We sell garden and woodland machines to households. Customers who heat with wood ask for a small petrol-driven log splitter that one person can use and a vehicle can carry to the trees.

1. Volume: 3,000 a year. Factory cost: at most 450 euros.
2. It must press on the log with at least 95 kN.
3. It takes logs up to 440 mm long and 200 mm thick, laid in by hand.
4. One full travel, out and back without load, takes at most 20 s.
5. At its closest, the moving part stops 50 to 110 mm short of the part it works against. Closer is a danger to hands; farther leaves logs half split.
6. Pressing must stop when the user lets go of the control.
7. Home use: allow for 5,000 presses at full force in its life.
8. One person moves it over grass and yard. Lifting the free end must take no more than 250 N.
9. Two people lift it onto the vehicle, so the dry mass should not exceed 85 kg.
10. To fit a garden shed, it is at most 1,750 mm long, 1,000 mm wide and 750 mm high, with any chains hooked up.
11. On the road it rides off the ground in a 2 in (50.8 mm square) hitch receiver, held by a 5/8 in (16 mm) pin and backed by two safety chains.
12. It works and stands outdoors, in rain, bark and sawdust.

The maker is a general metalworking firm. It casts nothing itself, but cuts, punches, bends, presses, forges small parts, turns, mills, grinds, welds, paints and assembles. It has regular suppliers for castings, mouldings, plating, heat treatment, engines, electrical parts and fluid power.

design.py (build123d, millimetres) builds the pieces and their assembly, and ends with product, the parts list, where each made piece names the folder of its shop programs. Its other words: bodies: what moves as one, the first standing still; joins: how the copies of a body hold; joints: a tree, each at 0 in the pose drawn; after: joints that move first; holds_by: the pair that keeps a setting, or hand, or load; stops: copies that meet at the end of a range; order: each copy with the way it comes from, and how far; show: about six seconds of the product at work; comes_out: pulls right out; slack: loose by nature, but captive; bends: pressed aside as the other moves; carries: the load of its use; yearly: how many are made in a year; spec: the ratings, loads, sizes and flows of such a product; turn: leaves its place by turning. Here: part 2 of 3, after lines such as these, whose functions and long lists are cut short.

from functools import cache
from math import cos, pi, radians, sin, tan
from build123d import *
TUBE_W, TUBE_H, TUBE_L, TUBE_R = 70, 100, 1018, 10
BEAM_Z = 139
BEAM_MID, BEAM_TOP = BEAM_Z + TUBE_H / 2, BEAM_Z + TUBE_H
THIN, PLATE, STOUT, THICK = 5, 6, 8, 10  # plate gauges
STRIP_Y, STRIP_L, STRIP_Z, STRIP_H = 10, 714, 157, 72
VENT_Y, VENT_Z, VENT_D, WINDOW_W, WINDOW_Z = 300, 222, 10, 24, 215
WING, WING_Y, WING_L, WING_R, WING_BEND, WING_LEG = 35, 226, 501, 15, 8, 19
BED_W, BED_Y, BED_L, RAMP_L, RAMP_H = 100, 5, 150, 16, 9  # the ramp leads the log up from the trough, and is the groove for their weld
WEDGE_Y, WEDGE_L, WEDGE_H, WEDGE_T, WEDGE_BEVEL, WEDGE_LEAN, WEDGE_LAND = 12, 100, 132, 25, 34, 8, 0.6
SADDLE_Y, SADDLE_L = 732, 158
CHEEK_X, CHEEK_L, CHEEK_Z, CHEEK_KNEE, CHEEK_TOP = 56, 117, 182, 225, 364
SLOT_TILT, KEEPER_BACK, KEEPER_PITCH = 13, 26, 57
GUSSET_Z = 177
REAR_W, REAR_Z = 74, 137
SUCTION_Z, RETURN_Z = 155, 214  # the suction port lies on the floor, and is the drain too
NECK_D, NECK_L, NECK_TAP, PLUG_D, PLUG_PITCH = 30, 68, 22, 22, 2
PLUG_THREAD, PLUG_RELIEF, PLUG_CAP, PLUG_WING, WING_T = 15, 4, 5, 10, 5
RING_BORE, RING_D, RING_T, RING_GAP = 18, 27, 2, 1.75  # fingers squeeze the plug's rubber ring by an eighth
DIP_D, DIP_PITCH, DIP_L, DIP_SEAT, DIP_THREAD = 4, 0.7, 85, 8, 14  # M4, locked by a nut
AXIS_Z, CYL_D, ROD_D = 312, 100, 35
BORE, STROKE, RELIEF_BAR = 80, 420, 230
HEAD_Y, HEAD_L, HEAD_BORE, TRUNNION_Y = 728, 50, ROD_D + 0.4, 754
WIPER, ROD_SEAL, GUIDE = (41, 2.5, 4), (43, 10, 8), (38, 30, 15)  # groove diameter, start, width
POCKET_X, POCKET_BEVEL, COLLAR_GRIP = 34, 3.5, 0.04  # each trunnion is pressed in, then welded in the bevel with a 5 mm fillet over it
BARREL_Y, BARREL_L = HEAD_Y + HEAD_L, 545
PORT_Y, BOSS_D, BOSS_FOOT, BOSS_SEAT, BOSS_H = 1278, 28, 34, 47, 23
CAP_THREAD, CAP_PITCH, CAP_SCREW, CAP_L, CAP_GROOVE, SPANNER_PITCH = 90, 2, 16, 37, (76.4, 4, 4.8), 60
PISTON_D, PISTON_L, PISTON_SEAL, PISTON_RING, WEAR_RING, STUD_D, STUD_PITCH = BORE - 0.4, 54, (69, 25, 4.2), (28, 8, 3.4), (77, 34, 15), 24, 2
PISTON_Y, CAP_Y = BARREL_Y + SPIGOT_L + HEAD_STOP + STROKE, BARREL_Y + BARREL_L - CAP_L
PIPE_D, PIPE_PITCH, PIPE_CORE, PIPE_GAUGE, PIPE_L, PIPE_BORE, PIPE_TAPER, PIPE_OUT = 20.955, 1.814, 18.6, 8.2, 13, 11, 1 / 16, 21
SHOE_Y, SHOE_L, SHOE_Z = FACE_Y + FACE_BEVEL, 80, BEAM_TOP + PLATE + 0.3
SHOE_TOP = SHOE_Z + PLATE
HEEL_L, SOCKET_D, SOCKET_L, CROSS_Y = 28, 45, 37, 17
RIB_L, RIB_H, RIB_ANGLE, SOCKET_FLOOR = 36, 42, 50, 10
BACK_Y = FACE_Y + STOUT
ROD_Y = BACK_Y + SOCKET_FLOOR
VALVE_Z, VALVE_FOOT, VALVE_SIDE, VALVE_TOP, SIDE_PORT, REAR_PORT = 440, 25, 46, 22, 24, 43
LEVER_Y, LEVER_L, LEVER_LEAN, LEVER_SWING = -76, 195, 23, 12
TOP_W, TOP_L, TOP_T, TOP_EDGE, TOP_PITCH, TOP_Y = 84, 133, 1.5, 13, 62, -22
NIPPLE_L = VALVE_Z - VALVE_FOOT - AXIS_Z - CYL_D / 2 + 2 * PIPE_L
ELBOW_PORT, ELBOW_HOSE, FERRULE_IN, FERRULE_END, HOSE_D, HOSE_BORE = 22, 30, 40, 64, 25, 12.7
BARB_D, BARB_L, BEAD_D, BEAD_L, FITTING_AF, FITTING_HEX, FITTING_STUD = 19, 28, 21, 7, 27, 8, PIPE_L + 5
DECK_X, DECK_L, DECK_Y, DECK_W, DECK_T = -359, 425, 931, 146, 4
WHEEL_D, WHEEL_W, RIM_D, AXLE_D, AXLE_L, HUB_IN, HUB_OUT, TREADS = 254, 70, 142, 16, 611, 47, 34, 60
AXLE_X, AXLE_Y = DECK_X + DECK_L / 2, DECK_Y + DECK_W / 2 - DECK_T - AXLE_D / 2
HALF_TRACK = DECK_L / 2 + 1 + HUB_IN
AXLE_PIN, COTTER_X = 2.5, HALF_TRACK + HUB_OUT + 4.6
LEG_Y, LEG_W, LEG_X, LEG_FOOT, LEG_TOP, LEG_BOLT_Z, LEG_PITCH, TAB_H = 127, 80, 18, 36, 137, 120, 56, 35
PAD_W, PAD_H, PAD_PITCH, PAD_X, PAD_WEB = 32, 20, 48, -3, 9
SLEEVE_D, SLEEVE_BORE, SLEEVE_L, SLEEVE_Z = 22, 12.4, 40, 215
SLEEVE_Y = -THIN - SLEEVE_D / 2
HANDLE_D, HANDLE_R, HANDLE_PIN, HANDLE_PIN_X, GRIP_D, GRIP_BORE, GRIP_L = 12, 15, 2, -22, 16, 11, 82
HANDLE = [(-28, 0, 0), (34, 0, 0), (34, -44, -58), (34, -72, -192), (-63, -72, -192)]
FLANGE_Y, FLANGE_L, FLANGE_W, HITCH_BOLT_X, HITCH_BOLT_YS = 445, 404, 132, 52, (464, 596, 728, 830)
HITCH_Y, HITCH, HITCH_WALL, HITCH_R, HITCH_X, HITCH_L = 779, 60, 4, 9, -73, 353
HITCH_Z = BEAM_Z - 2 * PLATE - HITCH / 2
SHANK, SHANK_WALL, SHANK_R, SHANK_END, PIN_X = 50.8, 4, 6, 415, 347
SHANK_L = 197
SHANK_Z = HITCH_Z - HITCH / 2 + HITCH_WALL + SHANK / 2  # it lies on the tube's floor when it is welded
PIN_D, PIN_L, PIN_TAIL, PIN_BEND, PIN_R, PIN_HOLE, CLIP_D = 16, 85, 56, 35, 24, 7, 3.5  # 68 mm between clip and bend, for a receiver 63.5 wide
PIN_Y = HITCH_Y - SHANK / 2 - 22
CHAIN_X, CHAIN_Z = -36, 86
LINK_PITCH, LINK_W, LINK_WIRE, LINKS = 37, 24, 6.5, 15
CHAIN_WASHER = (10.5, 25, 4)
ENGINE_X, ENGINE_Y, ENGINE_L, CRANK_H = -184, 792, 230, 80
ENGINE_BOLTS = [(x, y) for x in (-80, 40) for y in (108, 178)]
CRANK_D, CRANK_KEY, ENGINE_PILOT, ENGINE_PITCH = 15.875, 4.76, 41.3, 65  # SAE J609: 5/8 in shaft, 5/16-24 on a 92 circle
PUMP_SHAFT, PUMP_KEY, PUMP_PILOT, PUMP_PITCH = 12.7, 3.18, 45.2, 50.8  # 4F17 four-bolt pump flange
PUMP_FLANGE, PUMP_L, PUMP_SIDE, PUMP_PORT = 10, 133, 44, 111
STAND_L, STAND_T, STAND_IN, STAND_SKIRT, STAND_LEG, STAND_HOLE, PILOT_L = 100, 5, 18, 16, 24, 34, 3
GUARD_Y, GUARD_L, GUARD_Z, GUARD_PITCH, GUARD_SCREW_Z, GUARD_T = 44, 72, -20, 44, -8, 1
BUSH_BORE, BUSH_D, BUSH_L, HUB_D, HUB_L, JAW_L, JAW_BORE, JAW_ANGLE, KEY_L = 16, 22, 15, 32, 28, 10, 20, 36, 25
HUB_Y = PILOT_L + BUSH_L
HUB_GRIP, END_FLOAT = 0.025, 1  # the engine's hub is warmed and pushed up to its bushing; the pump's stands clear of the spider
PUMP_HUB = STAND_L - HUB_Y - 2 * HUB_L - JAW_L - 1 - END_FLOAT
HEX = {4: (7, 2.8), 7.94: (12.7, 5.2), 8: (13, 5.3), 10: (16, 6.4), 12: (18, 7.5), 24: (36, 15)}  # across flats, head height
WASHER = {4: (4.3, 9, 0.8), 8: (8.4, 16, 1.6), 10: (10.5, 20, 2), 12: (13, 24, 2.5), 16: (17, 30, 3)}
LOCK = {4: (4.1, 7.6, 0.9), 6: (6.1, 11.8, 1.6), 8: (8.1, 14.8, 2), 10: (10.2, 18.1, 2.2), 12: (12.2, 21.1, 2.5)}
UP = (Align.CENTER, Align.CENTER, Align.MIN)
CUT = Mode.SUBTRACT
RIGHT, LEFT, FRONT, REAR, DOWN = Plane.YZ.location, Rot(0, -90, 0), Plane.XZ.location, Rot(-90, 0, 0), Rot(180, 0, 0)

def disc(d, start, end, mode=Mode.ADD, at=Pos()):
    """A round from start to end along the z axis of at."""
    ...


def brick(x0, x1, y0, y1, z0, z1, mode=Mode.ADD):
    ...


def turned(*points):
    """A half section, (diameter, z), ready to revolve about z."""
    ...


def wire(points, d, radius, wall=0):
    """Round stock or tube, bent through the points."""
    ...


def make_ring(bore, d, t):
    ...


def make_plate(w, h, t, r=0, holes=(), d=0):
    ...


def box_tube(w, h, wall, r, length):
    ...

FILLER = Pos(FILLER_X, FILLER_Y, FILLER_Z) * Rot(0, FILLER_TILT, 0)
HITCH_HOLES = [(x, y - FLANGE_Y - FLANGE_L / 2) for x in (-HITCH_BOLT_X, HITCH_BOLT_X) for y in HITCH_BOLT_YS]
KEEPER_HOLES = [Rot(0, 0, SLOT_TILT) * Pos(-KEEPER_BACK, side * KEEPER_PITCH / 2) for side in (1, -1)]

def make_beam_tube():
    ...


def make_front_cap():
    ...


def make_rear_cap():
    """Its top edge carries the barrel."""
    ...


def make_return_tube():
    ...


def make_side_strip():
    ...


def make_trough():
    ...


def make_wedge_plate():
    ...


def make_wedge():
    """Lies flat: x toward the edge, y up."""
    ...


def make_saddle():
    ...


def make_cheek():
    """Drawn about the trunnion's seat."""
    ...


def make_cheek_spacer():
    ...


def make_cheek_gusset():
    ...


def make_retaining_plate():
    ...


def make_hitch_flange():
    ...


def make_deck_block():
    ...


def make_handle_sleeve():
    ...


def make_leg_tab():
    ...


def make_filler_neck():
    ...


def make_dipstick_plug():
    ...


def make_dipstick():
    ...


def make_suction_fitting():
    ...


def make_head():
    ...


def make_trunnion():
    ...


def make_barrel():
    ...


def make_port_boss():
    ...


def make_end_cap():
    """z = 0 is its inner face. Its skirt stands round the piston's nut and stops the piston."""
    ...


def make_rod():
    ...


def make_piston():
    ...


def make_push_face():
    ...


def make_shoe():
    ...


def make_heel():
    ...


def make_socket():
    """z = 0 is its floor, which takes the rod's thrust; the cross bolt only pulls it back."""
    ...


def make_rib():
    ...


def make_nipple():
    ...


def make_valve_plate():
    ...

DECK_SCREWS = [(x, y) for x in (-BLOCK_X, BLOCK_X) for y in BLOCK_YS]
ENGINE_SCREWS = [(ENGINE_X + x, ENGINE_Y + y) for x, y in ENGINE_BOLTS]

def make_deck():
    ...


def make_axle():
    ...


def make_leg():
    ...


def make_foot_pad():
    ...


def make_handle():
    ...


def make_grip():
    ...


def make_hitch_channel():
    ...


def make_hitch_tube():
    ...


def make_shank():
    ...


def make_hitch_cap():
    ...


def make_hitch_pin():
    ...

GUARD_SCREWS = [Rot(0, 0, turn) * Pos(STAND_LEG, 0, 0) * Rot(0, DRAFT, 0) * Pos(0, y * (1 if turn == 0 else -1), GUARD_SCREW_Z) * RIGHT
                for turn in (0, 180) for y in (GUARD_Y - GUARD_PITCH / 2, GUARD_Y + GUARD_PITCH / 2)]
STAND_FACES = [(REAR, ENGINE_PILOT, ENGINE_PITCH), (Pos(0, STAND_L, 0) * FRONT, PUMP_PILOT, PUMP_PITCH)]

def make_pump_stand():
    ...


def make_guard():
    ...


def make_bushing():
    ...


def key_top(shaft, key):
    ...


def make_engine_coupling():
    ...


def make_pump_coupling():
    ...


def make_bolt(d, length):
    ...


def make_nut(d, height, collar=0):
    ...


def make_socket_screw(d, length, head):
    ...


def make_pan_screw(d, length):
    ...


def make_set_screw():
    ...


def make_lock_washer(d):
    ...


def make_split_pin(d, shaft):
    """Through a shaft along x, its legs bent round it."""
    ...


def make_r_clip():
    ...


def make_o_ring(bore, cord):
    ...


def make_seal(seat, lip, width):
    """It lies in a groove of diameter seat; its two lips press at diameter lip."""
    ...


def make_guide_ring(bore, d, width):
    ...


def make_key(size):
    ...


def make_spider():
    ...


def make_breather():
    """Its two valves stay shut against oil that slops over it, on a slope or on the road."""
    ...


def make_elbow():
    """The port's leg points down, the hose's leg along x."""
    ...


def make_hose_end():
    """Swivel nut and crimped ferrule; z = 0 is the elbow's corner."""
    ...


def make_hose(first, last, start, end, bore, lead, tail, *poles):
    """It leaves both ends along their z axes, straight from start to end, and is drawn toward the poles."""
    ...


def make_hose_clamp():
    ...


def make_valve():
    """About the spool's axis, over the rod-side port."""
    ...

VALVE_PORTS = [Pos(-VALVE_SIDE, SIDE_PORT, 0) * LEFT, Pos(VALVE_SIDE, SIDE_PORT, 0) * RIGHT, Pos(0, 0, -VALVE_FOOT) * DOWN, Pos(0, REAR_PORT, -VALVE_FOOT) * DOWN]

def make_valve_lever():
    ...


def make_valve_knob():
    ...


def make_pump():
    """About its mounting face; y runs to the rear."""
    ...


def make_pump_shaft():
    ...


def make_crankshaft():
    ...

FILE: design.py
# ---- Bought: the engine, about its crank axis at the starter's face
ROPE = Plane((-62, 7, -9), (-16, -14, 60), (-34, 30, -2)).location
JUG = Pos(0, 155, 0) * Rot(0, -65, 0)  # the engine's cylinder leans 25 degrees above level
TANK_AT, TANK_FOOT, TANK_SEAM, TANK_TOP, CAP_AT, MUFFLER_FOOT, MUFFLER_TOP = (9, 157), 103, 136, 186, (9, 141), 133, 211

@cache
def make_flange_bolt():
    """The head of an M6 flange bolt."""
    with BuildPart() as part:
        with BuildSketch():
            RegularPolygon(4, 6, major_radius=False)
        extrude(amount=6)
        disc(13, 0, 1.5)
    return part.part


def make_crankcase():
    with BuildPart() as part:
        with BuildSketch(Plane.XZ.offset(-92)) as case:
            Polygon((-92, -CRANK_H), (62, -CRANK_H), (62, 45), (30, 78), (-60, 78), (-92, -10), align=None)
            fillet(case.vertices().filter_by(lambda v: v.Y > -CRANK_H), 20)
        extrude(amount=92 - ENGINE_L)
        with Locations(JUG):
            add(Pos(0, 0, 60) * make_plate(64, 72, 135, 12))
            for z in range(102, 190, 10):
                add(Pos(0, 0, z) * make_plate(84, 92, 3, 14))
            add(Pos(8, 0, 80) * make_plate(76, 100, 62, 16))  # cylinder shroud
        add(Pos(-96, 105, 76) * FRONT * make_bolt(8, 1))
        for x, y in ((-40, 105), (40, 105), (0, 210)):
            disc(16, 40, TANK_FOOT, at=Pos(x, y))  # tank posts
        disc(26, 60, MUFFLER_FOOT, at=Pos(-125, 185))  # exhaust
        carburettor = Pos(-150, 0, 62) * REAR
        for d, start, end in ((44, 72, 78), (30, 78, 104), (42, 104, 112)):
            disc(d, start, end, at=carburettor)
        disc(36, 18, 52, at=Pos(-150, 92))  # float bowl
        disc(14, 70, 104, at=Pos(-146, 84))
        add(wire([(-146, 84, 101), (-170, 70, 103), (-194, 56, 103)], 5, 10))  # choke lever
        brick(-200, -189, 52, 58, 100, 110)
        add(wire([(-146, 84, 96), (-100, 96, 101), (-40, 105, 92)], 3, 20))  # governor rod
        for z in range(10, 34, 3):
            disc(9, z, z + 1.5, at=Plane((-146, 84, 96), z_dir=(46, 12, 5)).location)  # its spring
        disc(13, 0, 45, at=Pos(-140, 125, 92) * Rot(35, -15, 0))  # spark plug
        disc(20, 0, 26, at=Pos(55, 205, -45) * Rot(0, 50, 0))  # oil filler
        face = Pos(0, ENGINE_L, 0) * REAR
        disc(ENGINE_PILOT - 0.05, 0, PILOT_L - 0.5, at=face)
        disc(20.05, -40, PILOT_L, CUT, face)
        disc(30.1, -40.1, -29.9, CUT, face)
        with Locations(face), GridLocations(ENGINE_PITCH, ENGINE_PITCH, 2, 2):
            disc(7.94, -14, 0, CUT)
        with Locations(*ENGINE_BOLTS):
            disc(8, -CRANK_H, 16 - CRANK_H, CUT)
    return part.part


def make_rocker_cover():
    with BuildPart() as part:
        add(make_plate(78, 90, 4, 12))
        with BuildSketch(Plane.XY.offset(4)):
            RectangleRounded(66, 78, 14)
        extrude(amount=26, taper=8)
        fillet(part.edges().group_by(Axis.Z)[-1], 6)
        with GridLocations(64, 76, 2, 2):
            disc(9, 4, 9)
    return part.part


def make_fan_shroud():
    with BuildPart() as part:
        revolve(Rot(-90, 0, 0) * turned((0, 40), (164, 40), (172, 44), (172, 50), (184, 56), (184, 92), (0, 92)), Axis.Y)
        brick(-105, 0, 62, 92, -50, 50)
        brick(-120, 120, 0, 100, -100, 2 - CRANK_H, CUT)
        brick(28, 84, 70, 74, 40, 96)  # throttle bracket
        brick(66, 88, 62, 92, 30, 100)  # tank shield
        brick(70, 86, 56, 62, 72, 88)  # stop switch
        for x, z in ((42, 88), (56, 86), (78, 56)):
            disc(8, 58 if z < 60 else 66, 72, at=Pos(x, 0, z) * REAR)
        disc(22, 52, 80, at=Pos(-84, 0, 68) * REAR)  # fuel tap, with its wing
        brick(-87, -81, 42, 53, 56, 80)
        disc(12, 40, 66, at=Pos(-84, 72))
        hose = [(-80, 66, 72), (-46, 62, 86), (-22, 84, 94)]
        add(wire(hose, 9, 14))
        disc(12, 16, 22, at=Plane(hose[0], z_dir=Vector(hose[1]) - hose[0]).location)  # its clip
    return part.part


def make_recoil_starter():
    with BuildPart() as part:
        with BuildSketch() as cover:
            RegularPolygon(76, 6)
            fillet(cover.vertices(), 18)
        extrude(amount=-36)
        chamfer(part.edges().group_by(Axis.Z)[-1], 4)
        disc(160, -40, -35)
        add(Pos(0, 0, -2) * make_ring(69, 75, 2), mode=CUT)
        with BuildSketch():
            with PolarLocations(54, 6, 30):
                Trapezoid(54, 24, 60, rotation=90)
        extrude(amount=-3, mode=CUT)
        with BuildSketch():
            with PolarLocations(0, 6, 30), Locations(*[(57, y) for y in (-13.5, -4.5, 4.5, 13.5)], *[(48.5, y) for y in (-9, 0, 9)]):
                Circle(3)
        extrude(amount=-8, mode=CUT)
        with PolarLocations(65, 6, 30), Locations(*[(0, y, z) for y in (-14, 14) for z in (-10, -16, -22, -28)]):
            Box(8, 17, 3, mode=CUT)
        with BuildSketch(Plane.XZ, mode=Mode.PRIVATE) as fin:
            Polygon((64, -5), (67, -5), (78, -36), (64, -36), align=None)
        rib = extrude(fin.sketch, 3, both=True, mode=Mode.PRIVATE)
        with PolarLocations(0, 6, 30):
            add(rib)
        with Locations((0, 0, -35)), PolarLocations(74, 3, 19):
            add(make_flange_bolt())
        with Locations(ROPE):
            add(make_plate(20, 17, 16, 4))  # rope guide
    return part.part


def make_starter_grip():
    with BuildPart() as part:
        with BuildSketch(Plane.XZ) as outline:
            Polygon((-7, 16), (7, 16), (10, 42), (46, 49), (47, 60), (4, 65), (-26, 61), (-26, 48), (-9, 42), align=None)
            fillet(outline.vertices().filter_by(lambda v: v.Y > 20), 4)
        extrude(amount=8, both=True)
        chamfer(part.edges().filter_by(Plane.XZ).filter_by(lambda e: e.center().Z > 17), 2)
    return part.part


def make_air_cleaner():
    with BuildPart() as part:
        with BuildSketch():
            RectangleRounded(97, 172, 18)
        extrude(amount=-42)
        chamfer(part.edges().group_by(Axis.Z)[-1], 9)
        add(Pos(0, 0, -27) * box_tube(99, 174, 2, 19, 1.5), mode=CUT)
        with BuildSketch(Plane.XZ.offset(44)):  # sunk waist, round the front and sides
            Rectangle(100, 48)
            Polygon((-46, -25), (46, -25), (46, -11), (38, -3), (-38, -3), (-46, -11), align=None, mode=CUT)
        extrude(amount=-80, mode=CUT)
        with BuildSketch():
            with Locations((0, 58)):
                Trapezoid(58, 18, 60, rotation=180)
            with Locations((0, -72)):
                Trapezoid(66, 22, 60)
        extrude(amount=-4, taper=30, mode=CUT)
        for y in (-46, 46):
            brick(45, 53, y - 14, y + 14, -36, -18)  # latches
    return part.part


def make_muffler():
    plan = [(-178, 96), (-74, 64), (-74, 226), (-178, 226)]
    crown = [(-163, 99), (-77, 68), (-77, 223), (-163, 223)]
    with BuildPart() as part:
        for points, z, inset in ((plan, MUFFLER_FOOT, 0), (crown, MUFFLER_TOP - 9, 0), (crown, MUFFLER_TOP, 7)):
            with BuildSketch(Plane.XY.offset(z)) as level:
                Polygon(*points, align=None)
                fillet(level.vertices(), 17)
                if inset:
                    offset(amount=-inset)
        loft(ruled=True)
        extrude(offset(part.faces().sort_by(Axis.Z)[0], 2, mode=Mode.PRIVATE), 3, dir=(0, 0, 1))  # rolled rim
        with Locations((-121, 159, MUFFLER_TOP)), GridLocations(36, 70, 2, 2):
            disc(24, -2, 0, CUT)
            add(Pos(0, 0, -2) * make_flange_bolt())
        for y, turn in ((84, -18.5), (224, 0)):
            with Locations(Pos(-134, y, MUFFLER_FOOT + 32) * Rot(0, 0, turn) * FRONT), GridLocations(0, 11, 1, 4):
                add(Pos(0, 0, -7) * make_plate(46, 4.5, 14, 2.2), mode=CUT)
        disc(24, 160, 186, at=Pos(0, 190, 160) * LEFT)  # outlet
    return part.part


def make_fuel_tank():
    with BuildPart() as part:
        for height, taper in ((TANK_TOP + 5 - TANK_SEAM, 5), (TANK_FOOT - TANK_SEAM, 4)):
            with BuildSketch(Plane((*TANK_AT, TANK_SEAM))):
                RectangleRounded(140, 162, 16)
            extrude(amount=height, taper=taper)
        split(bisect_by=Plane(Pos(*TANK_AT, TANK_TOP - 5) * Rot(0, 4.5, 0)), keep=Keep.BOTTOM)
        faces = part.faces().sort_by(Axis.Z)
        fillet(faces[0].edges() + faces[-1].edges(), 9)
        add(Pos(*TANK_AT, TANK_SEAM - 2) * make_plate(152, 174, 4, 22))
        with BuildSketch(Plane((*CAP_AT, TANK_TOP - 12))):
            RectangleRounded(112, 100, 28)
        extrude(amount=12, taper=40)
        disc(76, TANK_TOP - 1, TANK_TOP + 6, at=Pos(*CAP_AT))
    return part.part


def make_fuel_cap():
    with BuildPart() as part:
        revolve(turned((0, 0), (84, 0), (84, 16), (72, 28), (0, 28)))
        add(Pos(0, 0, 27) * make_ring(42, 45, 1), mode=CUT)
        with Locations((0, 0, 17)), PolarLocations(43, 6):
            add(make_plate(22, 22, 12, 6), mode=CUT)
        with PolarLocations(42, 36):
            Box(2, 2.5, 13, align=UP, mode=CUT)
    return part.part


# ---- Bought: wheels and chains
def make_tyre():
    r, w = WHEEL_D / 2, WHEEL_W / 2
    with BuildPart() as part:
        with BuildSketch(Plane.XZ) as section:
            with BuildLine():
                ThreePointArc((r - 6, 6 - w), (r, 0), (r - 6, w - 6))
                ThreePointArc((r - 6, w - 6), (r - 26, w + 1), (RIM_D / 2, w - 4))
                ThreePointArc((r - 6, 6 - w), (r - 26, -w - 1), (RIM_D / 2, 4 - w))
                Line((RIM_D / 2, w - 4), (RIM_D / 2, 4 - w))
            make_face()
            with Locations((r, 10), (r, -10)):
                Rectangle(8, 2.5, mode=CUT)
        revolve()
        with BuildSketch(Plane.YZ.offset(r - 5.5)) as zigzag:
            with BuildLine():
                Polyline((-9, -w), (3, -10), (-3, 10), (9, w), (11.5, w), (-0.5, 10), (5.5, -10), (-6.5, -w), close=True)
            make_face()
        sipe = extrude(amount=8, mode=Mode.PRIVATE)
        with PolarLocations(0, TREADS):
            add(sipe, mode=CUT)
    return part.part

def make_rim():
    w = WHEEL_W / 2 - 4
    with BuildPart() as part:
        dish = [(RIM_D, w), (RIM_D - 8, w), (RIM_D - 20, w - 10), (RIM_D - 26, 4), (RIM_D - 40, 4), (38, HUB_OUT - 8), (38, HUB_OUT - 5), (30, HUB_OUT - 5)]
        revolve(turned((AXLE_D + 0.3, HUB_OUT), (AXLE_D + 0.3, -HUB_IN), (30, -HUB_IN), *[(d, -z) for d, z in dish[::-1]], *dish, (30, HUB_OUT)))
    return part.part

def make_chain():
    with BuildPart() as link:
        with BuildSketch(Plane.XZ, mode=Mode.PRIVATE) as oval, Locations((LINK_PITCH / 2, 0)):
            SlotOverall(LINK_PITCH + LINK_WIRE, LINK_W - LINK_WIRE)
        path = oval.sketch.wire()
        with BuildSketch(Plane(path @ 0, z_dir=path % 0)):
            Circle(LINK_WIRE / 2)
        sweep(path=path)
    places, here = [], Pos(0, 0, 5.2)
    for k in range(LINKS):
        slope, twist = ((90, 0), (70, 100), (12, 30))[k] if k < 3 else (0, 45 + 90 * (k % 2))
        places.append(here * Rot(0, slope, 0) * Rot(twist, 0, 0))
        here = Pos((here * Rot(0, slope, 0) * Pos(LINK_PITCH + 0.5, 0, 0)).position)
    with BuildPart() as part:
        with Locations(*places):
            add(link.part)
        with Locations(here):
            add(wire([(26, 12, 0), (-6, 10, 0), (-6, -12, 0), (20, -12, 0), (99, 18, 0), (112, -14, 0), (62, -42, 0)], 8, (9, 9, 20, 15, 15)))
            add(wire([(12, -10, 0), (40, -16, 0), (70, -36, 0)], 3, 20))  # latch
    return part.part


# ---- Places
def stack(places, height):
    return [place * Pos(0, 0, height) for place in places]


def elbow(port, way):
    """An elbow in a port, its hose leg pointing that way."""
    mouth = Plane(port)
    return Plane(mouth.offset(ELBOW_PORT).origin, way, mouth.z_dir).location


def slant(angle):
    return cos(radians(angle)), sin(radians(angle))


def axial(y):
    return Plane((0, y, AXIS_Z), (-1, 0, 0), (0, 1, 0)).location


VALVE = Pos(0, TRUNNION_Y, VALVE_Z)
LEVER = VALVE * Pos(0, LEVER_Y, 0) * Rot(LEVER_LEAN, 0, 0)
ENGINE = Pos(ENGINE_X, ENGINE_Y, BEAM_Z + CRANK_H)
STAND = ENGINE * Pos(0, ENGINE_L, 0)
PUMP = STAND * Pos(0, STAND_L, 0)
PIVOT = Pos(0, SLEEVE_Y, SLEEVE_Z)
BOSS = Pos(0, PORT_Y, AXIS_Z + BOSS_SEAT)
SUCTION = Pos(0, TUBE_L + THICK + FITTING_STUD - PIPE_L, SUCTION_Z) * REAR
RETURN = Pos(0, TUBE_L, RETURN_Z)
BARBS = [SUCTION * Pos(0, 0, FITTING_HEX), PUMP * Pos(PUMP_SIDE, PUMP_PORT, 0) * RIGHT]
ELBOWS = [
    elbow(PUMP * Pos(-PUMP_SIDE, PUMP_PORT, 0) * LEFT, (0, 0, 1)),  # pump to valve
    elbow(VALVE * VALVE_PORTS[0], (0, *slant(6))),
    elbow(VALVE * VALVE_PORTS[3], (0, 1, 0)),  # valve to the cylinder's closed end
    elbow(BOSS * Pos(0, 0, BOSS_H), (0, -1, 0)),
    elbow(VALVE * VALVE_PORTS[1], (0, *slant(-13))),  # valve to tank
    elbow(RETURN * Pos(0, THICK, 0) * REAR, (slant(35)[0], 0, slant(35)[1])),
]
HOSE_ENDS = [place * RIGHT for place in ELBOWS]
WHEELS = [Pos(AXLE_X + side * HALF_TRACK, AXLE_Y, WHEEL_D / 2) * way for side, way in ((1, RIGHT), (-1, RIGHT * Rot(0, 180, 0)))]
KEEPERS = [Pos(x, TRUNNION_Y, AXIS_Z) * RIGHT for x in (CHEEK_X + THICK, -CHEEK_X - THICK - PLATE)]
KEEPER_BOLTS = [KEEPERS[0] * hole * Pos(0, 0, PLATE) for hole in KEEPER_HOLES] + [KEEPERS[1] * hole * DOWN for hole in KEEPER_HOLES]
HITCH_BOLTS = [Pos(x, y + FLANGE_Y + FLANGE_L / 2, BEAM_Z) * Rot(0, 0, 30) for x, y in HITCH_HOLES]
HITCH_NUTS = [place * Pos(0, 0, -2 * PLATE) * DOWN for place in HITCH_BOLTS]
LEG_BOLTS = [Pos(LEG_X, LEG_Y + side * LEG_PITCH / 2, LEG_BOLT_Z) * RIGHT for side in (1, -1)]
LEG_NUTS = [place * Pos(0, 0, -THIN - PLATE) * DOWN for place in LEG_BOLTS]
PAD_SCREWS = [Pos(PAD_X, LEG_Y + side * PAD_PITCH / 2, PAD_H - PAD_WEB) * DOWN for side in (1, -1)]
BLOCK_SCREWS, ENGINE_FEET = ([Pos(x, y, BEAM_Z - DECK_T) * DOWN for x, y in places] for places in (DECK_SCREWS, ENGINE_SCREWS))
STAND_BOLTS, PUMP_NUTS = ([STAND * face * hole * Pos(0, 0, STAND_T) for hole in GridLocations(pitch, pitch, 2, 2).locations] for face, _, pitch in STAND_FACES)
PUMP_BOLTS = [place * Pos(0, 0, -STAND_T - PUMP_FLANGE) * DOWN for place in PUMP_NUTS]
GUARD_FIXINGS = stack([STAND * screw for screw in GUARD_SCREWS], GUARD_T)
TOP_SCREWS = [VALVE * Pos(side * TOP_PITCH / 2, TOP_Y, VALVE_TOP + TOP_T) for side in (1, -1)]
CHAIN_SIDES = [Pos(CHAIN_X, HITCH_Y + side * HITCH / 2, CHAIN_Z) * way for side, way in ((-1, FRONT), (1, REAR))]
CHAIN_GRIP = WASHER[10][2] + LINK_WIRE + CHAIN_WASHER[2]
M8_SEATS = LEG_NUTS + ENGINE_FEET + STAND_BOLTS + PUMP_NUTS
M8_STACK = WASHER[8][2] + LOCK[8][2]
ENGINE_HUB, PUMP_HUB_AT = STAND * Pos(0, HUB_Y, 0) * REAR, PUMP * Pos(0, -PUMP_HUB, 0) * FRONT * Rot(0, 0, 60)

if __name__ == "__main__":
    side_strip, cheek, spacer, gusset, block, keeper = make_side_strip(), make_cheek(), make_cheek_spacer(), make_cheek_gusset(), make_deck_block(), make_retaining_plate()
    trunnion, rib, tyre, rim, chain = make_trunnion(), make_rib(), make_tyre(), make_rim(), make_chain()
    fitting, hose_end, clamp = make_elbow(), make_hose_end(), make_hose_clamp()
    washer, lock = {d: make_ring(*WASHER[d]) for d in WASHER}, {d: make_lock_washer(d) for d in LOCK}
    assembly = Compound(children=[
        Pos(0, 0, BEAM_MID) * make_beam_tube(),  # Beam tube-1
        Pos(0, 0, BEAM_MID) * FRONT * make_front_cap(),  # Front cap-1
        Pos(0, TUBE_L + THICK, REAR_Z) * FRONT * make_rear_cap(),  # Rear cap-1
        RETURN * make_return_tube(),  # Return tube-1
        *[Pos(x, STRIP_Y, STRIP_Z) * RIGHT * side_strip for x in (TUBE_W / 2, -TUBE_W / 2 - PLATE)],  # Side strip
        Pos(0, WING_Y, BEAM_TOP) * make_trough(),  # Trough-1
        Pos(0, BED_Y, BEAM_TOP) * make_wedge_plate(),  # Wedge plate-1
        Pos(0, WEDGE_Y, BEAM_TOP + THICK) * RIGHT * make_wedge(),  # Wedge-1
        Pos(0, SADDLE_Y, BEAM_TOP) * make_saddle(),  # Saddle-1
        *[Pos(x, TRUNNION_Y, AXIS_Z) * RIGHT * cheek for x in (CHEEK_X, -CHEEK_X - THICK)],  # Cheek
        *[Pos(side * (CHEEK_X + TUBE_W / 2) / 2, SADDLE_Y + CHEEK_L / 2, CHEEK_Z) * spacer for side in (1, -1)],  # Cheek spacer
        *[Pos(side * (CHEEK_X + THICK + TUBE_W / 2) / 2, SADDLE_Y, (GUSSET_Z + CHEEK_KNEE) / 2) * FRONT * gusset for side in (1, -1)],  # Cheek gusset
        Pos(0, FLANGE_Y + FLANGE_L / 2, BEAM_Z - PLATE) * make_hitch_flange(),  # Hitch flange-1
        *[Pos(x, y, BEAM_Z) * block for x, y in DECK_SCREWS],  # Deck block
        PIVOT * Pos(-SLEEVE_L / 2, 0, 0) * RIGHT * make_handle_sleeve(),  # Handle sleeve-1
        Pos(LEG_X - THIN - PLATE, LEG_Y, BEAM_Z - TAB_H / 2) * RIGHT * make_leg_tab(),  # Leg tab-1
        FILLER * make_filler_neck(),  # Filler neck-1
        FILLER * Pos(0, 0, RING_GAP - RING_T) * make_ring(RING_BORE, RING_D, RING_T),  # Plug seal-1
        FILLER * Pos(0, 0, RING_GAP) * Rot(0, 0, 80) * make_dipstick_plug(),  # Dipstick plug-1
        FILLER * Pos(0, 0, RING_GAP + DIP_SEAT - PLUG_THREAD) * make_dipstick(),  # Dipstick-1
        FILLER * Pos(0, 0, RING_GAP - PLUG_THREAD) * DOWN * make_nut(DIP_D, 3.2),  # Dipstick nut-1
        Pos(-TUBE_W / 2, VENT_Y, VENT_Z) * LEFT * make_breather(),  # Breather-1
        SUCTION * make_suction_fitting(),  # Suction fitting-1
        axial(HEAD_Y) * make_head(),  # Cylinder head-1
        *[Pos(side * POCKET_X, TRUNNION_Y, AXIS_Z) * way * trunnion for side, way in ((1, RIGHT), (-1, LEFT))],  # Trunnion
        axial(BARREL_Y) * make_barrel(),  # Barrel-1
        BOSS * make_port_boss(),  # Port boss-1
        axial(CAP_Y) * make_end_cap(),  # End cap-1
        axial(CAP_Y + CAP_GROOVE[1] + CAP_GROOVE[2] / 2) * make_o_ring(76, 3.5),  # Cap O-ring-1
        axial(HEAD_Y + WIPER[1]) * make_seal(WIPER[0], ROD_D - 0.8, WIPER[2]),  # Wiper-1
        axial(HEAD_Y + ROD_SEAL[1]) * make_seal(ROD_SEAL[0], ROD_D - 1.2, ROD_SEAL[2]),  # Rod seal-1
        axial(HEAD_Y + GUIDE[1] + 0.1) * make_guide_ring(ROD_D + 0.06, GUIDE[0], GUIDE[2]),  # Guide ring-1
        axial(ROD_Y) * make_rod(),  # Rod-1
        axial(PISTON_Y) * make_piston(),  # Piston-1
        axial(PISTON_Y + PISTON_SEAL[1]) * make_seal(PISTON_SEAL[0], BORE + 1.6, PISTON_SEAL[2]),  # Piston seal-1
        axial(PISTON_Y + WEAR_RING[1] + 0.1) * make_guide_ring(WEAR_RING[0], BORE - 0.06, WEAR_RING[2]),  # Wear ring-1
        axial(PISTON_Y + PISTON_RING[1] + PISTON_RING[2] / 2) * make_o_ring(23.5, 2.5),  # Piston O-ring-1
        axial(PISTON_Y + PISTON_L) * make_nut(STUD_D, 24, 6),  # Piston nut-1
        *[place * keeper for place in KEEPERS],  # Retaining plate
        Pos(0, BACK_Y, SHOE_TOP) * FRONT * make_push_face(),  # Push face-1
        Pos(0, SHOE_Y, SHOE_Z) * make_shoe(),  # Shoe-1
        Pos(0, BACK_Y + HEEL_L / 2, SHOE_TOP) * make_heel(),  # Heel-1
        axial(ROD_Y) * make_socket(),  # Socket-1
        *[axial(BACK_Y) * Rot(0, 0, a) * Pos(SOCKET_D / 2, STOUT / 2, 0) * FRONT * rib for a in (RIB_ANGLE, -RIB_ANGLE, 180 + RIB_ANGLE, 180 - RIB_ANGLE)],  # Rib
        Pos(SOCKET_D / 2, ROD_Y + CROSS_Y, AXIS_Z) * RIGHT * make_bolt(10, 60),  # Rod bolt-1
        Pos(0, TRUNNION_Y, AXIS_Z + CYL_D / 2 - PIPE_L + NIPPLE_L / 2) * make_nipple(),  # Nipple-1
        VALVE * make_valve(),  # Valve-1
        LEVER * make_valve_lever(),  # Valve lever-1
        LEVER * Pos(0, 0, LEVER_L) * make_valve_knob(),  # Valve knob-1
        VALVE * Pos(0, TOP_Y - TOP_EDGE + TOP_L / 2, VALVE_TOP) * make_valve_plate(),  # Valve plate-1
        *[place * fitting for place in ELBOWS],  # Elbow
        *[place * hose_end for place in HOSE_ENDS],  # Hose end
        make_hose(*HOSE_ENDS[0:2], FERRULE_IN, FERRULE_END, HOSE_BORE, 176, 89, (-157, 1106, 503), (-57, 1035, 410)),  # Pressure hose-1
        make_hose(*HOSE_ENDS[2:4], FERRULE_IN, FERRULE_END, HOSE_BORE, 100, 100),  # Cylinder hose-1
        make_hose(*HOSE_ENDS[4:6], FERRULE_IN, FERRULE_END, HOSE_BORE, 114, 48, (125, 1011, 322)),  # Return hose-1
        make_hose(*BARBS, 1, BARB_L, BARB_D, 35, 95, (20, 1130, 140)),  # Suction hose-1
        *[place * clamp for place in stack(BARBS, 8)],  # Hose clamp
        Pos(DECK_X + DECK_L, DECK_Y, BEAM_Z - DECK_T) * Rot(0, 0, 90) * make_deck(),  # Deck-1
        Pos(AXLE_X, AXLE_Y, WHEEL_D / 2) * RIGHT * make_axle(),  # Axle-1
        *[place * tyre for place in WHEELS],  # Tyre
        *[place * rim for place in WHEELS],  # Rim
        *[place * washer[16] for place in stack(WHEELS, HUB_OUT + 0.2)],  # Wheel washer
        *[Pos(AXLE_X + side * COTTER_X, AXLE_Y, WHEEL_D / 2) * make_split_pin(AXLE_PIN, AXLE_D) for side in (1, -1)],  # Axle split pin
        Pos(LEG_X - LEG_FOOT, LEG_Y, PAD_H) * make_leg(),  # Leg-1
        Pos(PAD_X, LEG_Y, 0) * make_foot_pad(),  # Foot pad-1
        PIVOT * make_handle(),  # Handle-1
        PIVOT * Pos(HANDLE[-1]) * RIGHT * make_grip(),  # Grip-1
        PIVOT * Pos(HANDLE_PIN_X, 0, 0) * make_split_pin(HANDLE_PIN, HANDLE_D),  # Handle split pin-1
        Pos(0, FLANGE_Y + FLANGE_L / 2, BEAM_Z - 2 * PLATE) * make_hitch_channel(),  # Hitch channel-1
        Pos(HITCH_X, HITCH_Y, HITCH_Z) * RIGHT * make_hitch_tube(),  # Hitch tube-1
        Pos(SHANK_END - SHANK_L, HITCH_Y, SHANK_Z) * RIGHT * make_shank(),  # Shank-1
        Pos(HITCH_X, HITCH_Y, HITCH_Z) * LEFT * make_hitch_cap(),  # Hitch cap-1
        Pos(PIN_X, PIN_Y, SHANK_Z) * make_hitch_pin(),  # Hitch pin-1
        Pos(PIN_X, PIN_Y + PIN_HOLE, SHANK_Z) * make_r_clip(),  # R-clip-1
        *[Pos(place.position) * chain for place in stack(CHAIN_SIDES, WASHER[10][2] + LINK_WIRE / 2)],  # Safety chain
        CHAIN_SIDES[0] * Pos(0, 0, CHAIN_GRIP) * make_bolt(10, 100),  # Chain bolt-1
        *[place * make_ring(*CHAIN_WASHER) for place in stack(CHAIN_SIDES, WASHER[10][2] + LINK_WIRE)],  # Chain washer
        ENGINE * make_crankcase(),  # Crankcase-1
        ENGINE * JUG * Pos(0, 0, 195) * make_rocker_cover(),  # Rocker cover-1
        ENGINE * make_fan_shroud(),  # Fan shroud-1
        ENGINE * FRONT * make_recoil_starter(),  # Recoil starter-1
        ENGINE * FRONT * ROPE * make_starter_grip(),  # Starter grip-1
        ENGINE * Pos(-160, 30, 10) * FRONT * make_air_cleaner(),  # Air cleaner-1

        ENGINE * make_muffler(),  # Muffler-1
        ENGINE * make_fuel_tank(),  # Fuel tank-1
        ENGINE * Pos(*CAP_AT, TANK_TOP + 6) * make_fuel_cap(),  # Fuel cap-1
        STAND * REAR * make_crankshaft(),  # Crankshaft-1

        STAND * Pos(0, PILOT_L, 0) * REAR * make_bushing(),  # Bushing-1
        ENGINE_HUB * Pos(key_top(CRANK_D, CRANK_KEY) - 0.1, 0, 1) * make_key(CRANK_KEY),  # Engine key-1
        ENGINE_HUB * make_engine_coupling(),  # Engine coupling-1
        ENGINE_HUB * Pos(0, 0, HUB_L + END_FLOAT / 2) * make_spider(),  # Spider-1
        PUMP_HUB_AT * make_pump_coupling(),  # Pump coupling-1
        PUMP_HUB_AT * Pos(key_top(PUMP_SHAFT, PUMP_KEY) - 0.1, 0, 1) * make_key(PUMP_KEY),  # Pump key-1
        PUMP_HUB_AT * Pos(0, PUMP_SHAFT / 2 + 10, HUB_L / 2) * REAR * make_set_screw(),  # Set screw-1
        PUMP_HUB_AT * Pos(0, 0, -PUMP_HUB) * make_pump_shaft(),  # Pump shaft-1
        PUMP * make_pump(),  # Pump-1
        STAND * make_pump_stand(),  # Pump stand-1
        STAND * Pos(0, GUARD_Y, GUARD_Z) * make_guard(),  # Guard-1
        *[place * make_bolt(12, 30) for place in HITCH_BOLTS],  # Hitch bolt
        *[place * make_bolt(10, 20) for place in stack(KEEPER_BOLTS, WASHER[10][2] + LOCK[10][2])],  # Retaining bolt
        *[place * make_bolt(8, 25) for place in LEG_BOLTS],  # Leg bolt
        *[place * make_bolt(8, 20) for place in stack(ENGINE_FEET, M8_STACK)],  # Engine bolt
        *[place * make_bolt(7.94, 19) for place in stack(STAND_BOLTS, M8_STACK)],  # Stand bolt
        *[place * make_bolt(8, 30) for place in PUMP_BOLTS],  # Pump bolt
        *[place * make_socket_screw(10, 20, 16) for place in stack(BLOCK_SCREWS, LOCK[10][2])],  # Deck screw
        *[place * make_socket_screw(8, 25, 13) for place in stack(PAD_SCREWS, WASHER[8][2])],  # Pad screw
        *[place * make_pan_screw(6, 10) for place in stack(TOP_SCREWS, LOCK[6][2])],  # Plate screw
        *[place * make_pan_screw(4, 10) for place in stack(GUARD_FIXINGS, WASHER[4][2] + LOCK[4][2])],  # Guard screw
        *[place * make_nut(12, 12, 3) for place in stack(HITCH_NUTS, WASHER[12][2] + LOCK[12][2])],  # Locknut M12
        *[place * make_nut(10, 10, 2.5) for place in (Pos(-SOCKET_D / 2, ROD_Y + CROSS_Y, AXIS_Z) * LEFT, CHAIN_SIDES[1] * Pos(0, 0, CHAIN_GRIP))],  # Locknut M10
        *[place * make_nut(8, 6.8) for place in stack(LEG_NUTS + PUMP_NUTS, M8_STACK)],  # Nut M8
        *[pad * Pos(0, 0, -PAD_WEB - THIN) * DOWN * make_nut(8, 8, 2) for pad in PAD_SCREWS],  # Locknut M8
        *[place * washer[12] for place in HITCH_NUTS],  # Washer M12
        *[place * washer[10] for place in KEEPER_BOLTS + CHAIN_SIDES],  # Washer M10
        *[place * washer[8] for place in M8_SEATS + PAD_SCREWS],  # Washer M8
        *[place * washer[4] for place in GUARD_FIXINGS],  # Washer M4
        *[place * lock[12] for place in stack(HITCH_NUTS, WASHER[12][2])],  # Lock washer M12
        *[place * lock[10] for place in stack(KEEPER_BOLTS, WASHER[10][2]) + BLOCK_SCREWS],  # Lock washer M10
        *[place * lock[8] for place in stack(M8_SEATS, WASHER[8][2])],  # Lock washer M8
        *[place * lock[6] for place in TOP_SCREWS],  # Lock washer M6
        *[place * lock[4] for place in stack(GUARD_FIXINGS, WASHER[4][2])],  # Lock washer M4
    ])


def made(material, finish, *names):
    return {name: {"folder": name.lower().replace(" ", "_"), "material": material, "finish": finish} for name in names}


def bought(what, finish, material, *names, **more):
    return {name: {"bought": what, "finish": finish, "material": material, **more} for name in names}


def thread(male, d, pitch, *spans):
    return [{"male": male, "d": d, "pitch": pitch, "from": list(a), "to": list(b)} for a, b in spans]


def along(a, b, at=Pos()):
    return (at * Pos(0, 0, a)).position, (at * Pos(0, 0, b)).position


def copies(name, *numbers):
    return [f"{name}-{n}" for n in numbers]


def put(way, travel, *steps):
    """One step after another, all from one side; a step is a copy or a list of copies."""
    return [{"put": [step] if isinstance(step, str) else step, "from": list(way), "travel": travel} for step in steps]


def steer(path, *steps, **more):
    return [{"put": [step] if isinstance(step, str) else step, "path": [list(move) for move in path], **more} for step in steps]


def group(name, first, *steps):
    return {"group": name, "steps": [{"put": [first] if isinstance(first, str) else first}, *steps]}


def m8(*numbers):
    return copies("Washer M8", *numbers), copies("Lock washer M8", *numbers)


def flow(bar, start, end, bore):
    return {"of": "hydraulic oil", "bar": bar, "in": start.position, "out": end.position, "bore": bore}


def welds(to, *names):
    return [[name, to, "weld"] for name in names]


PAINT, ZINC, S355, S235 = "#5c636b paint", "zinc steel", "structural steel S355", "mild steel S235"
ENGINE_NAME = "petrol engine 79 cc, 1.6 kW at 3600 rpm, 5/8 in shaft"
VALVE_NAME = "log splitter valve with Rc1/2 taper ports, open centre, spring centred, return detent, relief 230 bar"
PUMP_NAME = "two-stage gear pump 13 / 3 L/min, 250 bar, 4F17 flange, Rc1/2 taper outlet"
WHEEL_NAME = "solid wheel 10 in, 16 bore"
X, Y, Z, NX, NY, NZ = (1, 0, 0), (0, 1, 0), (0, 0, 1), (-1, 0, 0), (0, -1, 0), (0, 0, -1)
FILLER_WAY = Plane(FILLER).z_dir
HOSE_WAYS = [Plane(end).z_dir for end in HOSE_ENDS]
STUDS = stack(ELBOWS, 2 - ELBOW_PORT - PIPE_L)

pieces = {
    **made(S355, PAINT, "Beam tube", "Side strip", "Wedge plate", "Saddle", "Cheek", "Cheek spacer", "Cheek gusset", "Push face", "Heel", "Socket", "Rib", "Hitch tube", "Shank",
           "Cylinder head", "Trunnion", "Barrel", "Port boss", "End cap", "Axle", "Trough", "Shoe", "Hitch flange", "Hitch channel"),  # the shoe's true grade is S355MC, EN 10149-2, for its cold-bent hems
    **made(S235, PAINT, "Front cap", "Rear cap", "Deck block", "Handle sleeve", "Leg tab", "Filler neck", "Retaining plate", "Deck", "Leg", "Hitch cap"),
    **made(S235, "steel", "Return tube"),
    **made("wear steel 450 HB", PAINT, "Wedge"),  # hard as sold, and made to be welded
    **made("steel DC01", PAINT, "Valve plate", "Guard"),
    **made(S235, ZINC, "Dipstick", "Bushing"),
    **made(S355, ZINC, "Handle", "Hitch pin", "Nipple"),  # cold-drawn bar and tube
    **made("free-cutting steel 11SMnPb30", ZINC, "Dipstick plug", "Suction fitting", "Engine coupling", "Pump coupling"),
    **made("steel C45", "chrome", "Rod"),
    **made("ductile iron", "cast iron", "Piston"),
    **made("aluminium A380", "aluminium", "Pump stand"),
    **made("rubber NR", "black rubber", "Foot pad"),
    **made("TPE", "black rubber", "Grip"),
    **bought(ENGINE_NAME, "aluminium", "aluminium", "Crankcase", grams=6500, threads=thread(False, 8, 1.25, *[((x, y, -CRANK_H), (x, y, 16 - CRANK_H)) for x, y in ENGINE_BOLTS])
             + thread(False, 7.94, 1.058, *[along(0, -14, Pos(0, ENGINE_L, 0) * REAR * hole) for hole in GridLocations(ENGINE_PITCH, ENGINE_PITCH, 2, 2).locations])),
    **bought(ENGINE_NAME, ZINC, "steel", "Rocker cover", grams=200),
    **bought(ENGINE_NAME, "steel", "steel", "Crankshaft"),
    **bought(ENGINE_NAME, "#e0a815 paint", "steel", "Fuel tank", "Recoil starter", grams=600),
    **bought(ENGINE_NAME, "#484b50 paint", "steel", "Fan shroud", "Muffler", grams=600),
    **bought(ENGINE_NAME, "#484b50 plastic", "PP", "Air cleaner", "Fuel cap", grams=120),
    **bought(ENGINE_NAME, "grey plastic", "PP", "Starter grip"),
    **bought(PUMP_NAME, "aluminium", "aluminium", "Pump", grams=2400, threads=thread(False, PIPE_D, PIPE_PITCH, along(PUMP_SIDE, PUMP_SIDE - PIPE_L - 2, Pos(0, PUMP_PORT, 0) * LEFT))),
    **bought(PUMP_NAME, "steel", "steel", "Pump shaft"),
    **bought(VALVE_NAME, "#484b50 paint", "cast iron", "Valve", grams=2600, threads=thread(False, PIPE_D, PIPE_PITCH, *[along(0, -PIPE_L - 2, port) for port in VALVE_PORTS])
             + thread(False, 6, 1, *[along(VALVE_TOP, VALVE_TOP - 10, Pos(side * TOP_PITCH / 2, TOP_Y)) for side in (1, -1)])),
    **bought(VALVE_NAME, ZINC, "steel", "Valve lever"),
    **bought(VALVE_NAME, "black plastic", "PP", "Valve knob"),
    **bought("elbow R1/2 taper male x G1/2 male with 60 degree cone, 315 bar", ZINC, "steel", "Elbow", threads=thread(True, PIPE_D, PIPE_PITCH, along(14, ELBOW_PORT + PIPE_L, DOWN), along(14, ELBOW_HOSE, RIGHT))),
    **bought("crimp hose end with 60 degree cone and G1/2 swivel nut", ZINC, "steel", "Hose end", threads=thread(False, PIPE_D, PIPE_PITCH, along(17, ELBOW_HOSE))),
    **bought("hydraulic hose EN 857 2SC DN12, 275 bar, burst 1100 bar, bend radius 130, in a guard sleeve", "black rubber", "rubber NBR", "Pressure hose", "Cylinder hose"),
    **bought("return hose EN 854 2TE DN12, 58 bar, bend radius 70, in a guard sleeve", "black rubber", "rubber NBR", "Return hose"),
    **bought("oil suction hose 19 x 25 with wire helix", "black rubber", "rubber NBR", "Suction hose"),
    **bought("worm-drive hose clamp 25", "stainless steel", "stainless steel 304", "Hose clamp"),
    **bought("breather screw M10x1 taper with valves, out at 0.35 bar, in at 0.03 bar", "brass", "brass", "Breather", threads=thread(True, VENT_D, 1, along(0, -8))),
    **bought("flat rubber washer 18x27x2", "black rubber", "rubber NBR", "Plug seal"),
    **bought("rod wiper 35x41x4, polyurethane", "blue plastic", "TPU", "Wiper"),
    **bought("rod seal 35x43, polyurethane, for a groove 8 wide", "blue plastic", "TPU", "Rod seal"),
    **bought("double-acting piston seal 80x69x4.2, polyurethane, for an ISO 7425-1 groove", "blue plastic", "TPU", "Piston seal"),
    **bought("split guide ring 35x38x15, bronze-filled PTFE", "brown plastic", "PTFE", "Guide ring", flexible=True),
    **bought("split piston wear ring 80x77x15, bronze-filled PTFE", "brown plastic", "PTFE", "Wear ring", flexible=True),
    **bought("ORING 76x3.5", "black rubber", "rubber NBR", "Cap O-ring"),  # 90 Shore A, at a gap of 0.05
    **bought("ORING 23.5x2.5", "black rubber", "rubber NBR", "Piston O-ring"),
    **bought("jaw coupling spider 32, polyurethane 92 Shore A", "yellow plastic", "TPU", "Spider"),
    **bought("square key 3/16 x 1 in", "steel", "steel", "Engine key"),
    **bought("square key 1/8 x 1 in", "steel", "steel", "Pump key"),
    **bought(WHEEL_NAME, "#38383a rubber", "polyurethane", "Tyre", grams=1100),
    **bought(WHEEL_NAME, "#e0a815 paint", "steel", "Rim", grams=700),
    **bought("safety chain 6.5 x 15 links with latch hook", ZINC, "steel", "Safety chain"),
    **bought("thick washer DIN7349 M10", ZINC, "steel", "Chain washer"),
    **bought("R-clip 3.5 x 77", ZINC, "spring steel", "R-clip", flexible=True),
    **bought("split pin ISO1234 2.5x25", ZINC, "steel", "Axle split pin", set=True),
    **bought("split pin ISO1234 2x20", ZINC, "steel", "Handle split pin", set=True),
    **bought("hex bolt 5/16-24 x 3/4 in, ASME B18.2.1", ZINC, "steel", "Stand bolt", threads=thread(True, 7.94, 1.058, along(0, -19))),
    **bought("locknut DIN985 M24x2", ZINC, "steel", "Piston nut", threads=thread(False, STUD_D, STUD_PITCH, along(0, 24))),
    **{f"Locknut M{d}": {"bought": f"nylon-insert locknut M{d}, {HEX[d][0]} across flats, {d} high", "finish": ZINC, "material": "steel", "threads": thread(False, d, pitch, along(0, d))}
       for d, pitch in ((8, 1.25), (10, 1.5), (12, 1.75))},
    **{f"Lock washer M{d}": {"bought": f"spring lock washer DIN127 M{d}", "finish": ZINC, "material": "spring steel"} for d in LOCK},
    **{f"Washer M{d}": {"bought": f"ISO7089 M{d}"} for d in (4, 8, 10, 12)},
    **{name: {"bought": size} for name, size in {
        "Wheel washer": "ISO7089 M16", "Nut M8": "ISO4032 M8", "Dipstick nut": "ISO4032 M4", "Set screw": "ISO4026 M6x10", "Rod bolt": "ISO4017 M10x60", "Chain bolt": "ISO4017 M10x100",
        "Hitch bolt": "ISO4017 M12x30", "Retaining bolt": "ISO4017 M10x20", "Leg bolt": "ISO4017 M8x25", "Engine bolt": "ISO4017 M8x20", "Pump bolt": "ISO4017 M8x30",
        "Deck screw": "ISO4762 M10x20", "Pad screw": "ISO4762 M8x25", "Plate screw": "ISO7045 M6x10", "Guard screw": "ISO7045 M4x10"}.items()},
}
pieces["Barrel"]["threads"] = thread(False, CAP_THREAD, CAP_PITCH, along(BARREL_L, BARREL_L - CAP_SCREW - 1))
pieces["End cap"]["threads"] = thread(True, CAP_THREAD, CAP_PITCH, along(CAP_L - CAP_SCREW, CAP_L - 4))
pieces["Filler neck"]["threads"] = thread(False, PLUG_D, PLUG_PITCH, along(0, -NECK_TAP))
pieces["Dipstick plug"]["threads"] = thread(True, PLUG_D, PLUG_PITCH, along(-PLUG_THREAD, -PLUG_RELIEF)) + thread(False, DIP_D, DIP_PITCH, along(-PLUG_THREAD, DIP_SEAT + 2 - PLUG_THREAD))
pieces["Dipstick"]["threads"] = thread(True, DIP_D, DIP_PITCH, along(0, -DIP_THREAD))
pieces["Rear cap"]["threads"] = thread(False, PIPE_D, PIPE_PITCH, *[along(0, THICK, Pos(0, z - REAR_Z)) for z in (SUCTION_Z, RETURN_Z)])
pieces["Suction fitting"]["threads"] = thread(True, PIPE_D, PIPE_PITCH, along(-FITTING_STUD, PIPE_L + 1 - FITTING_STUD))
pieces["Nipple"]["threads"] = thread(True, PIPE_D, PIPE_PITCH, *[along(side * NIPPLE_L / 2, side * (NIPPLE_L / 2 - PIPE_L - 3)) for side in (1, -1)])
pieces["Cylinder head"]["threads"] = thread(False, PIPE_D, PIPE_PITCH, along(CYL_D / 2, CYL_D / 2 - PIPE_L - 3, Pos(0, 0, TRUNNION_Y - HEAD_Y) * REAR))

FOUR, EIGHT = range(1, 5), range(1, 9)
ENGINE_UNIT = [f"{name}-1" for name, piece in pieces.items() if piece.get("bought") == ENGINE_NAME]
SLOT_OUT = Vector(0, *slant(SLOT_TILT)) * -45
order = [
    group("rear cap", "Rear cap-1", *put(NY, 30, "Return tube-1")),
    # the tube is blown clean before its caps go on; the welded beam is flushed and leak-tested before it is coated
    group("beam", "Beam tube-1", *put(Z, 30, "Wedge plate-1"), *put(Z, 130, "Wedge-1"),
          *put(NY, 30, "Front cap-1", "Handle sleeve-1"), *put(Y, 310, "@rear cap"), *put(FILLER_WAY, 80, "Filler neck-1"), *put(NZ, 30, "Hitch flange-1", "Leg tab-1"),
          *put(X, 40, "Side strip-1", copies("Deck block", 3, 4), "Cheek spacer-1"), *put(NX, 40, "Side strip-2", copies("Deck block", 1, 2), "Cheek spacer-2"),
          *put(Z, 30, "Trough-1", "Saddle-1"), *put(X, 40, "Cheek-1", "Cheek gusset-1"), *put(NX, 40, "Cheek-2", "Cheek gusset-2")),
    {"put": ["@beam"]},
    *put(X, 40, "Leg-1", copies("Leg bolt", 1, 2)), *put(NX, 40, *m8(1, 2), copies("Nut M8", 1, 2)),
    *put(NZ, 40, "Foot pad-1", copies("Washer M8", 15, 16), copies("Pad screw", 1, 2)), *steer([(0, 0, 15), (-40, 0, 0)], copies("Locknut M8", 1, 2)),
    group("deck", "Deck-1", *put(NZ, 50, "Axle-1")),
    *put(NZ, 40, "@deck", copies("Lock washer M10", 5, 6, 7, 8), copies("Deck screw", *FOUR)),
    group("right wheel", ["Tyre-1", "Rim-1"]), group("left wheel", ["Tyre-2", "Rim-2"]),
    *put(X, 110, "@right wheel", "Wheel washer-1"), *put(NX, 110, "@left wheel", "Wheel washer-2"), *put(Z, 25, copies("Axle split pin", 1, 2)),
    group("handle", "Handle-1", *put(NX, 100, "Grip-1")),
    *put(X, 80, "@handle"), *put(Z, 20, "Handle split pin-1"),
    group("hitch", "Hitch tube-1", *put(X, 80, "Shank-1"), *put(NX, 20, "Hitch cap-1"), *put(Z, 50, "Hitch channel-1")),
    *put(NZ, 40, "@hitch"), *steer([(0, 0, 30.2), (60, 0, 0)], copies("Hitch bolt", 5, 6, 7, 8)), *steer([(0, 0, 30.2), (-60, 0, 0)], copies("Hitch bolt", *FOUR)),
    *put(NZ, 50, *[copies(name, *EIGHT) for name in ("Washer M12", "Lock washer M12", "Locknut M12")]),
    *put(NY, 110, "Washer M10-5", "Safety chain-1", "Chain washer-1", "Chain bolt-1"), *put(Y, 25, "Washer M10-6", "Safety chain-2", "Chain washer-2", "Locknut M10-2"),
    *put(Y, 70, "Hitch pin-1"), *put(X, 70, "R-clip-1"),
    group("barrel", "Barrel-1", *put(Z, 30, "Port boss-1")),
    group("cylinder body", "Cylinder head-1", *put(X, 30, "Trunnion-1"), *put(NX, 30, "Trunnion-2"), *put(Y, 30, "@barrel")),
    group("piston", "Piston-1", *put(Y, 70, "Piston seal-1", "Wear ring-1"), *put(NY, 30, "Piston O-ring-1")),
    group("rod", "Rod-1", *put(Y, 100, "@piston", "Piston nut-1")),
    group("end cap", "End cap-1", *put(NY, 20, "Cap O-ring-1")),
    group("cylinder", "@cylinder body", *put(NY, 50, "Guide ring-1", "Rod seal-1", "Wiper-1"), *put(Y, 720, "@rod"), *put(Y, 80, "@end cap")),
    *steer([SLOT_OUT, (0, -25, 0), (0, 0, 150)], "@cylinder", turn={"at": [0, TRUNNION_Y, AXIS_Z], "axis": X, "angle": 3}),
    *put(X, 40, "Retaining plate-1", *[copies(name, 1, 2) for name in ("Washer M10", "Lock washer M10", "Retaining bolt")]),
    *put(NX, 40, "Retaining plate-2", *[copies(name, 3, 4) for name in ("Washer M10", "Lock washer M10", "Retaining bolt")]),
    group("push plate", "Push face-1", *put(Y, 60, "Socket-1", copies("Rib", *FOUR)), *put(NZ, 30, "Heel-1", "Shoe-1")),
    *steer([(0, WING_Y - SHOE_L - SHOE_Y - 0.2, 0), (0, 0, 170)], "@push plate"), *put(X, 80, "Rod bolt-1"), *put(NX, 40, "Locknut M10-1"),
    *put(NX, 30, "Breather-1"), *put(Y, 30, "Suction fitting-1", "Elbow-6"), *put(Z, 30, "Nipple-1", "Elbow-4"),
    group("valve", ["Valve-1", "Valve lever-1", "Valve knob-1"], *put(NX, 30, "Elbow-2"), *put(X, 30, "Elbow-5"), *put(NZ, 30, "Elbow-3")),
    *put(Z, 40, "@valve", "Valve plate-1", copies("Lock washer M6", 1, 2), copies("Plate screw", 1, 2)),
    group("pump", ["Pump-1", "Pump shaft-1"], *put(Plane(PUMP_HUB_AT).x_dir, 40, "Pump key-1"), *put(NY, 50, "Pump coupling-1"), *put(Plane(PUMP_HUB_AT).y_dir, 40, "Set screw-1"), *put(NX, 30, "Elbow-1")),
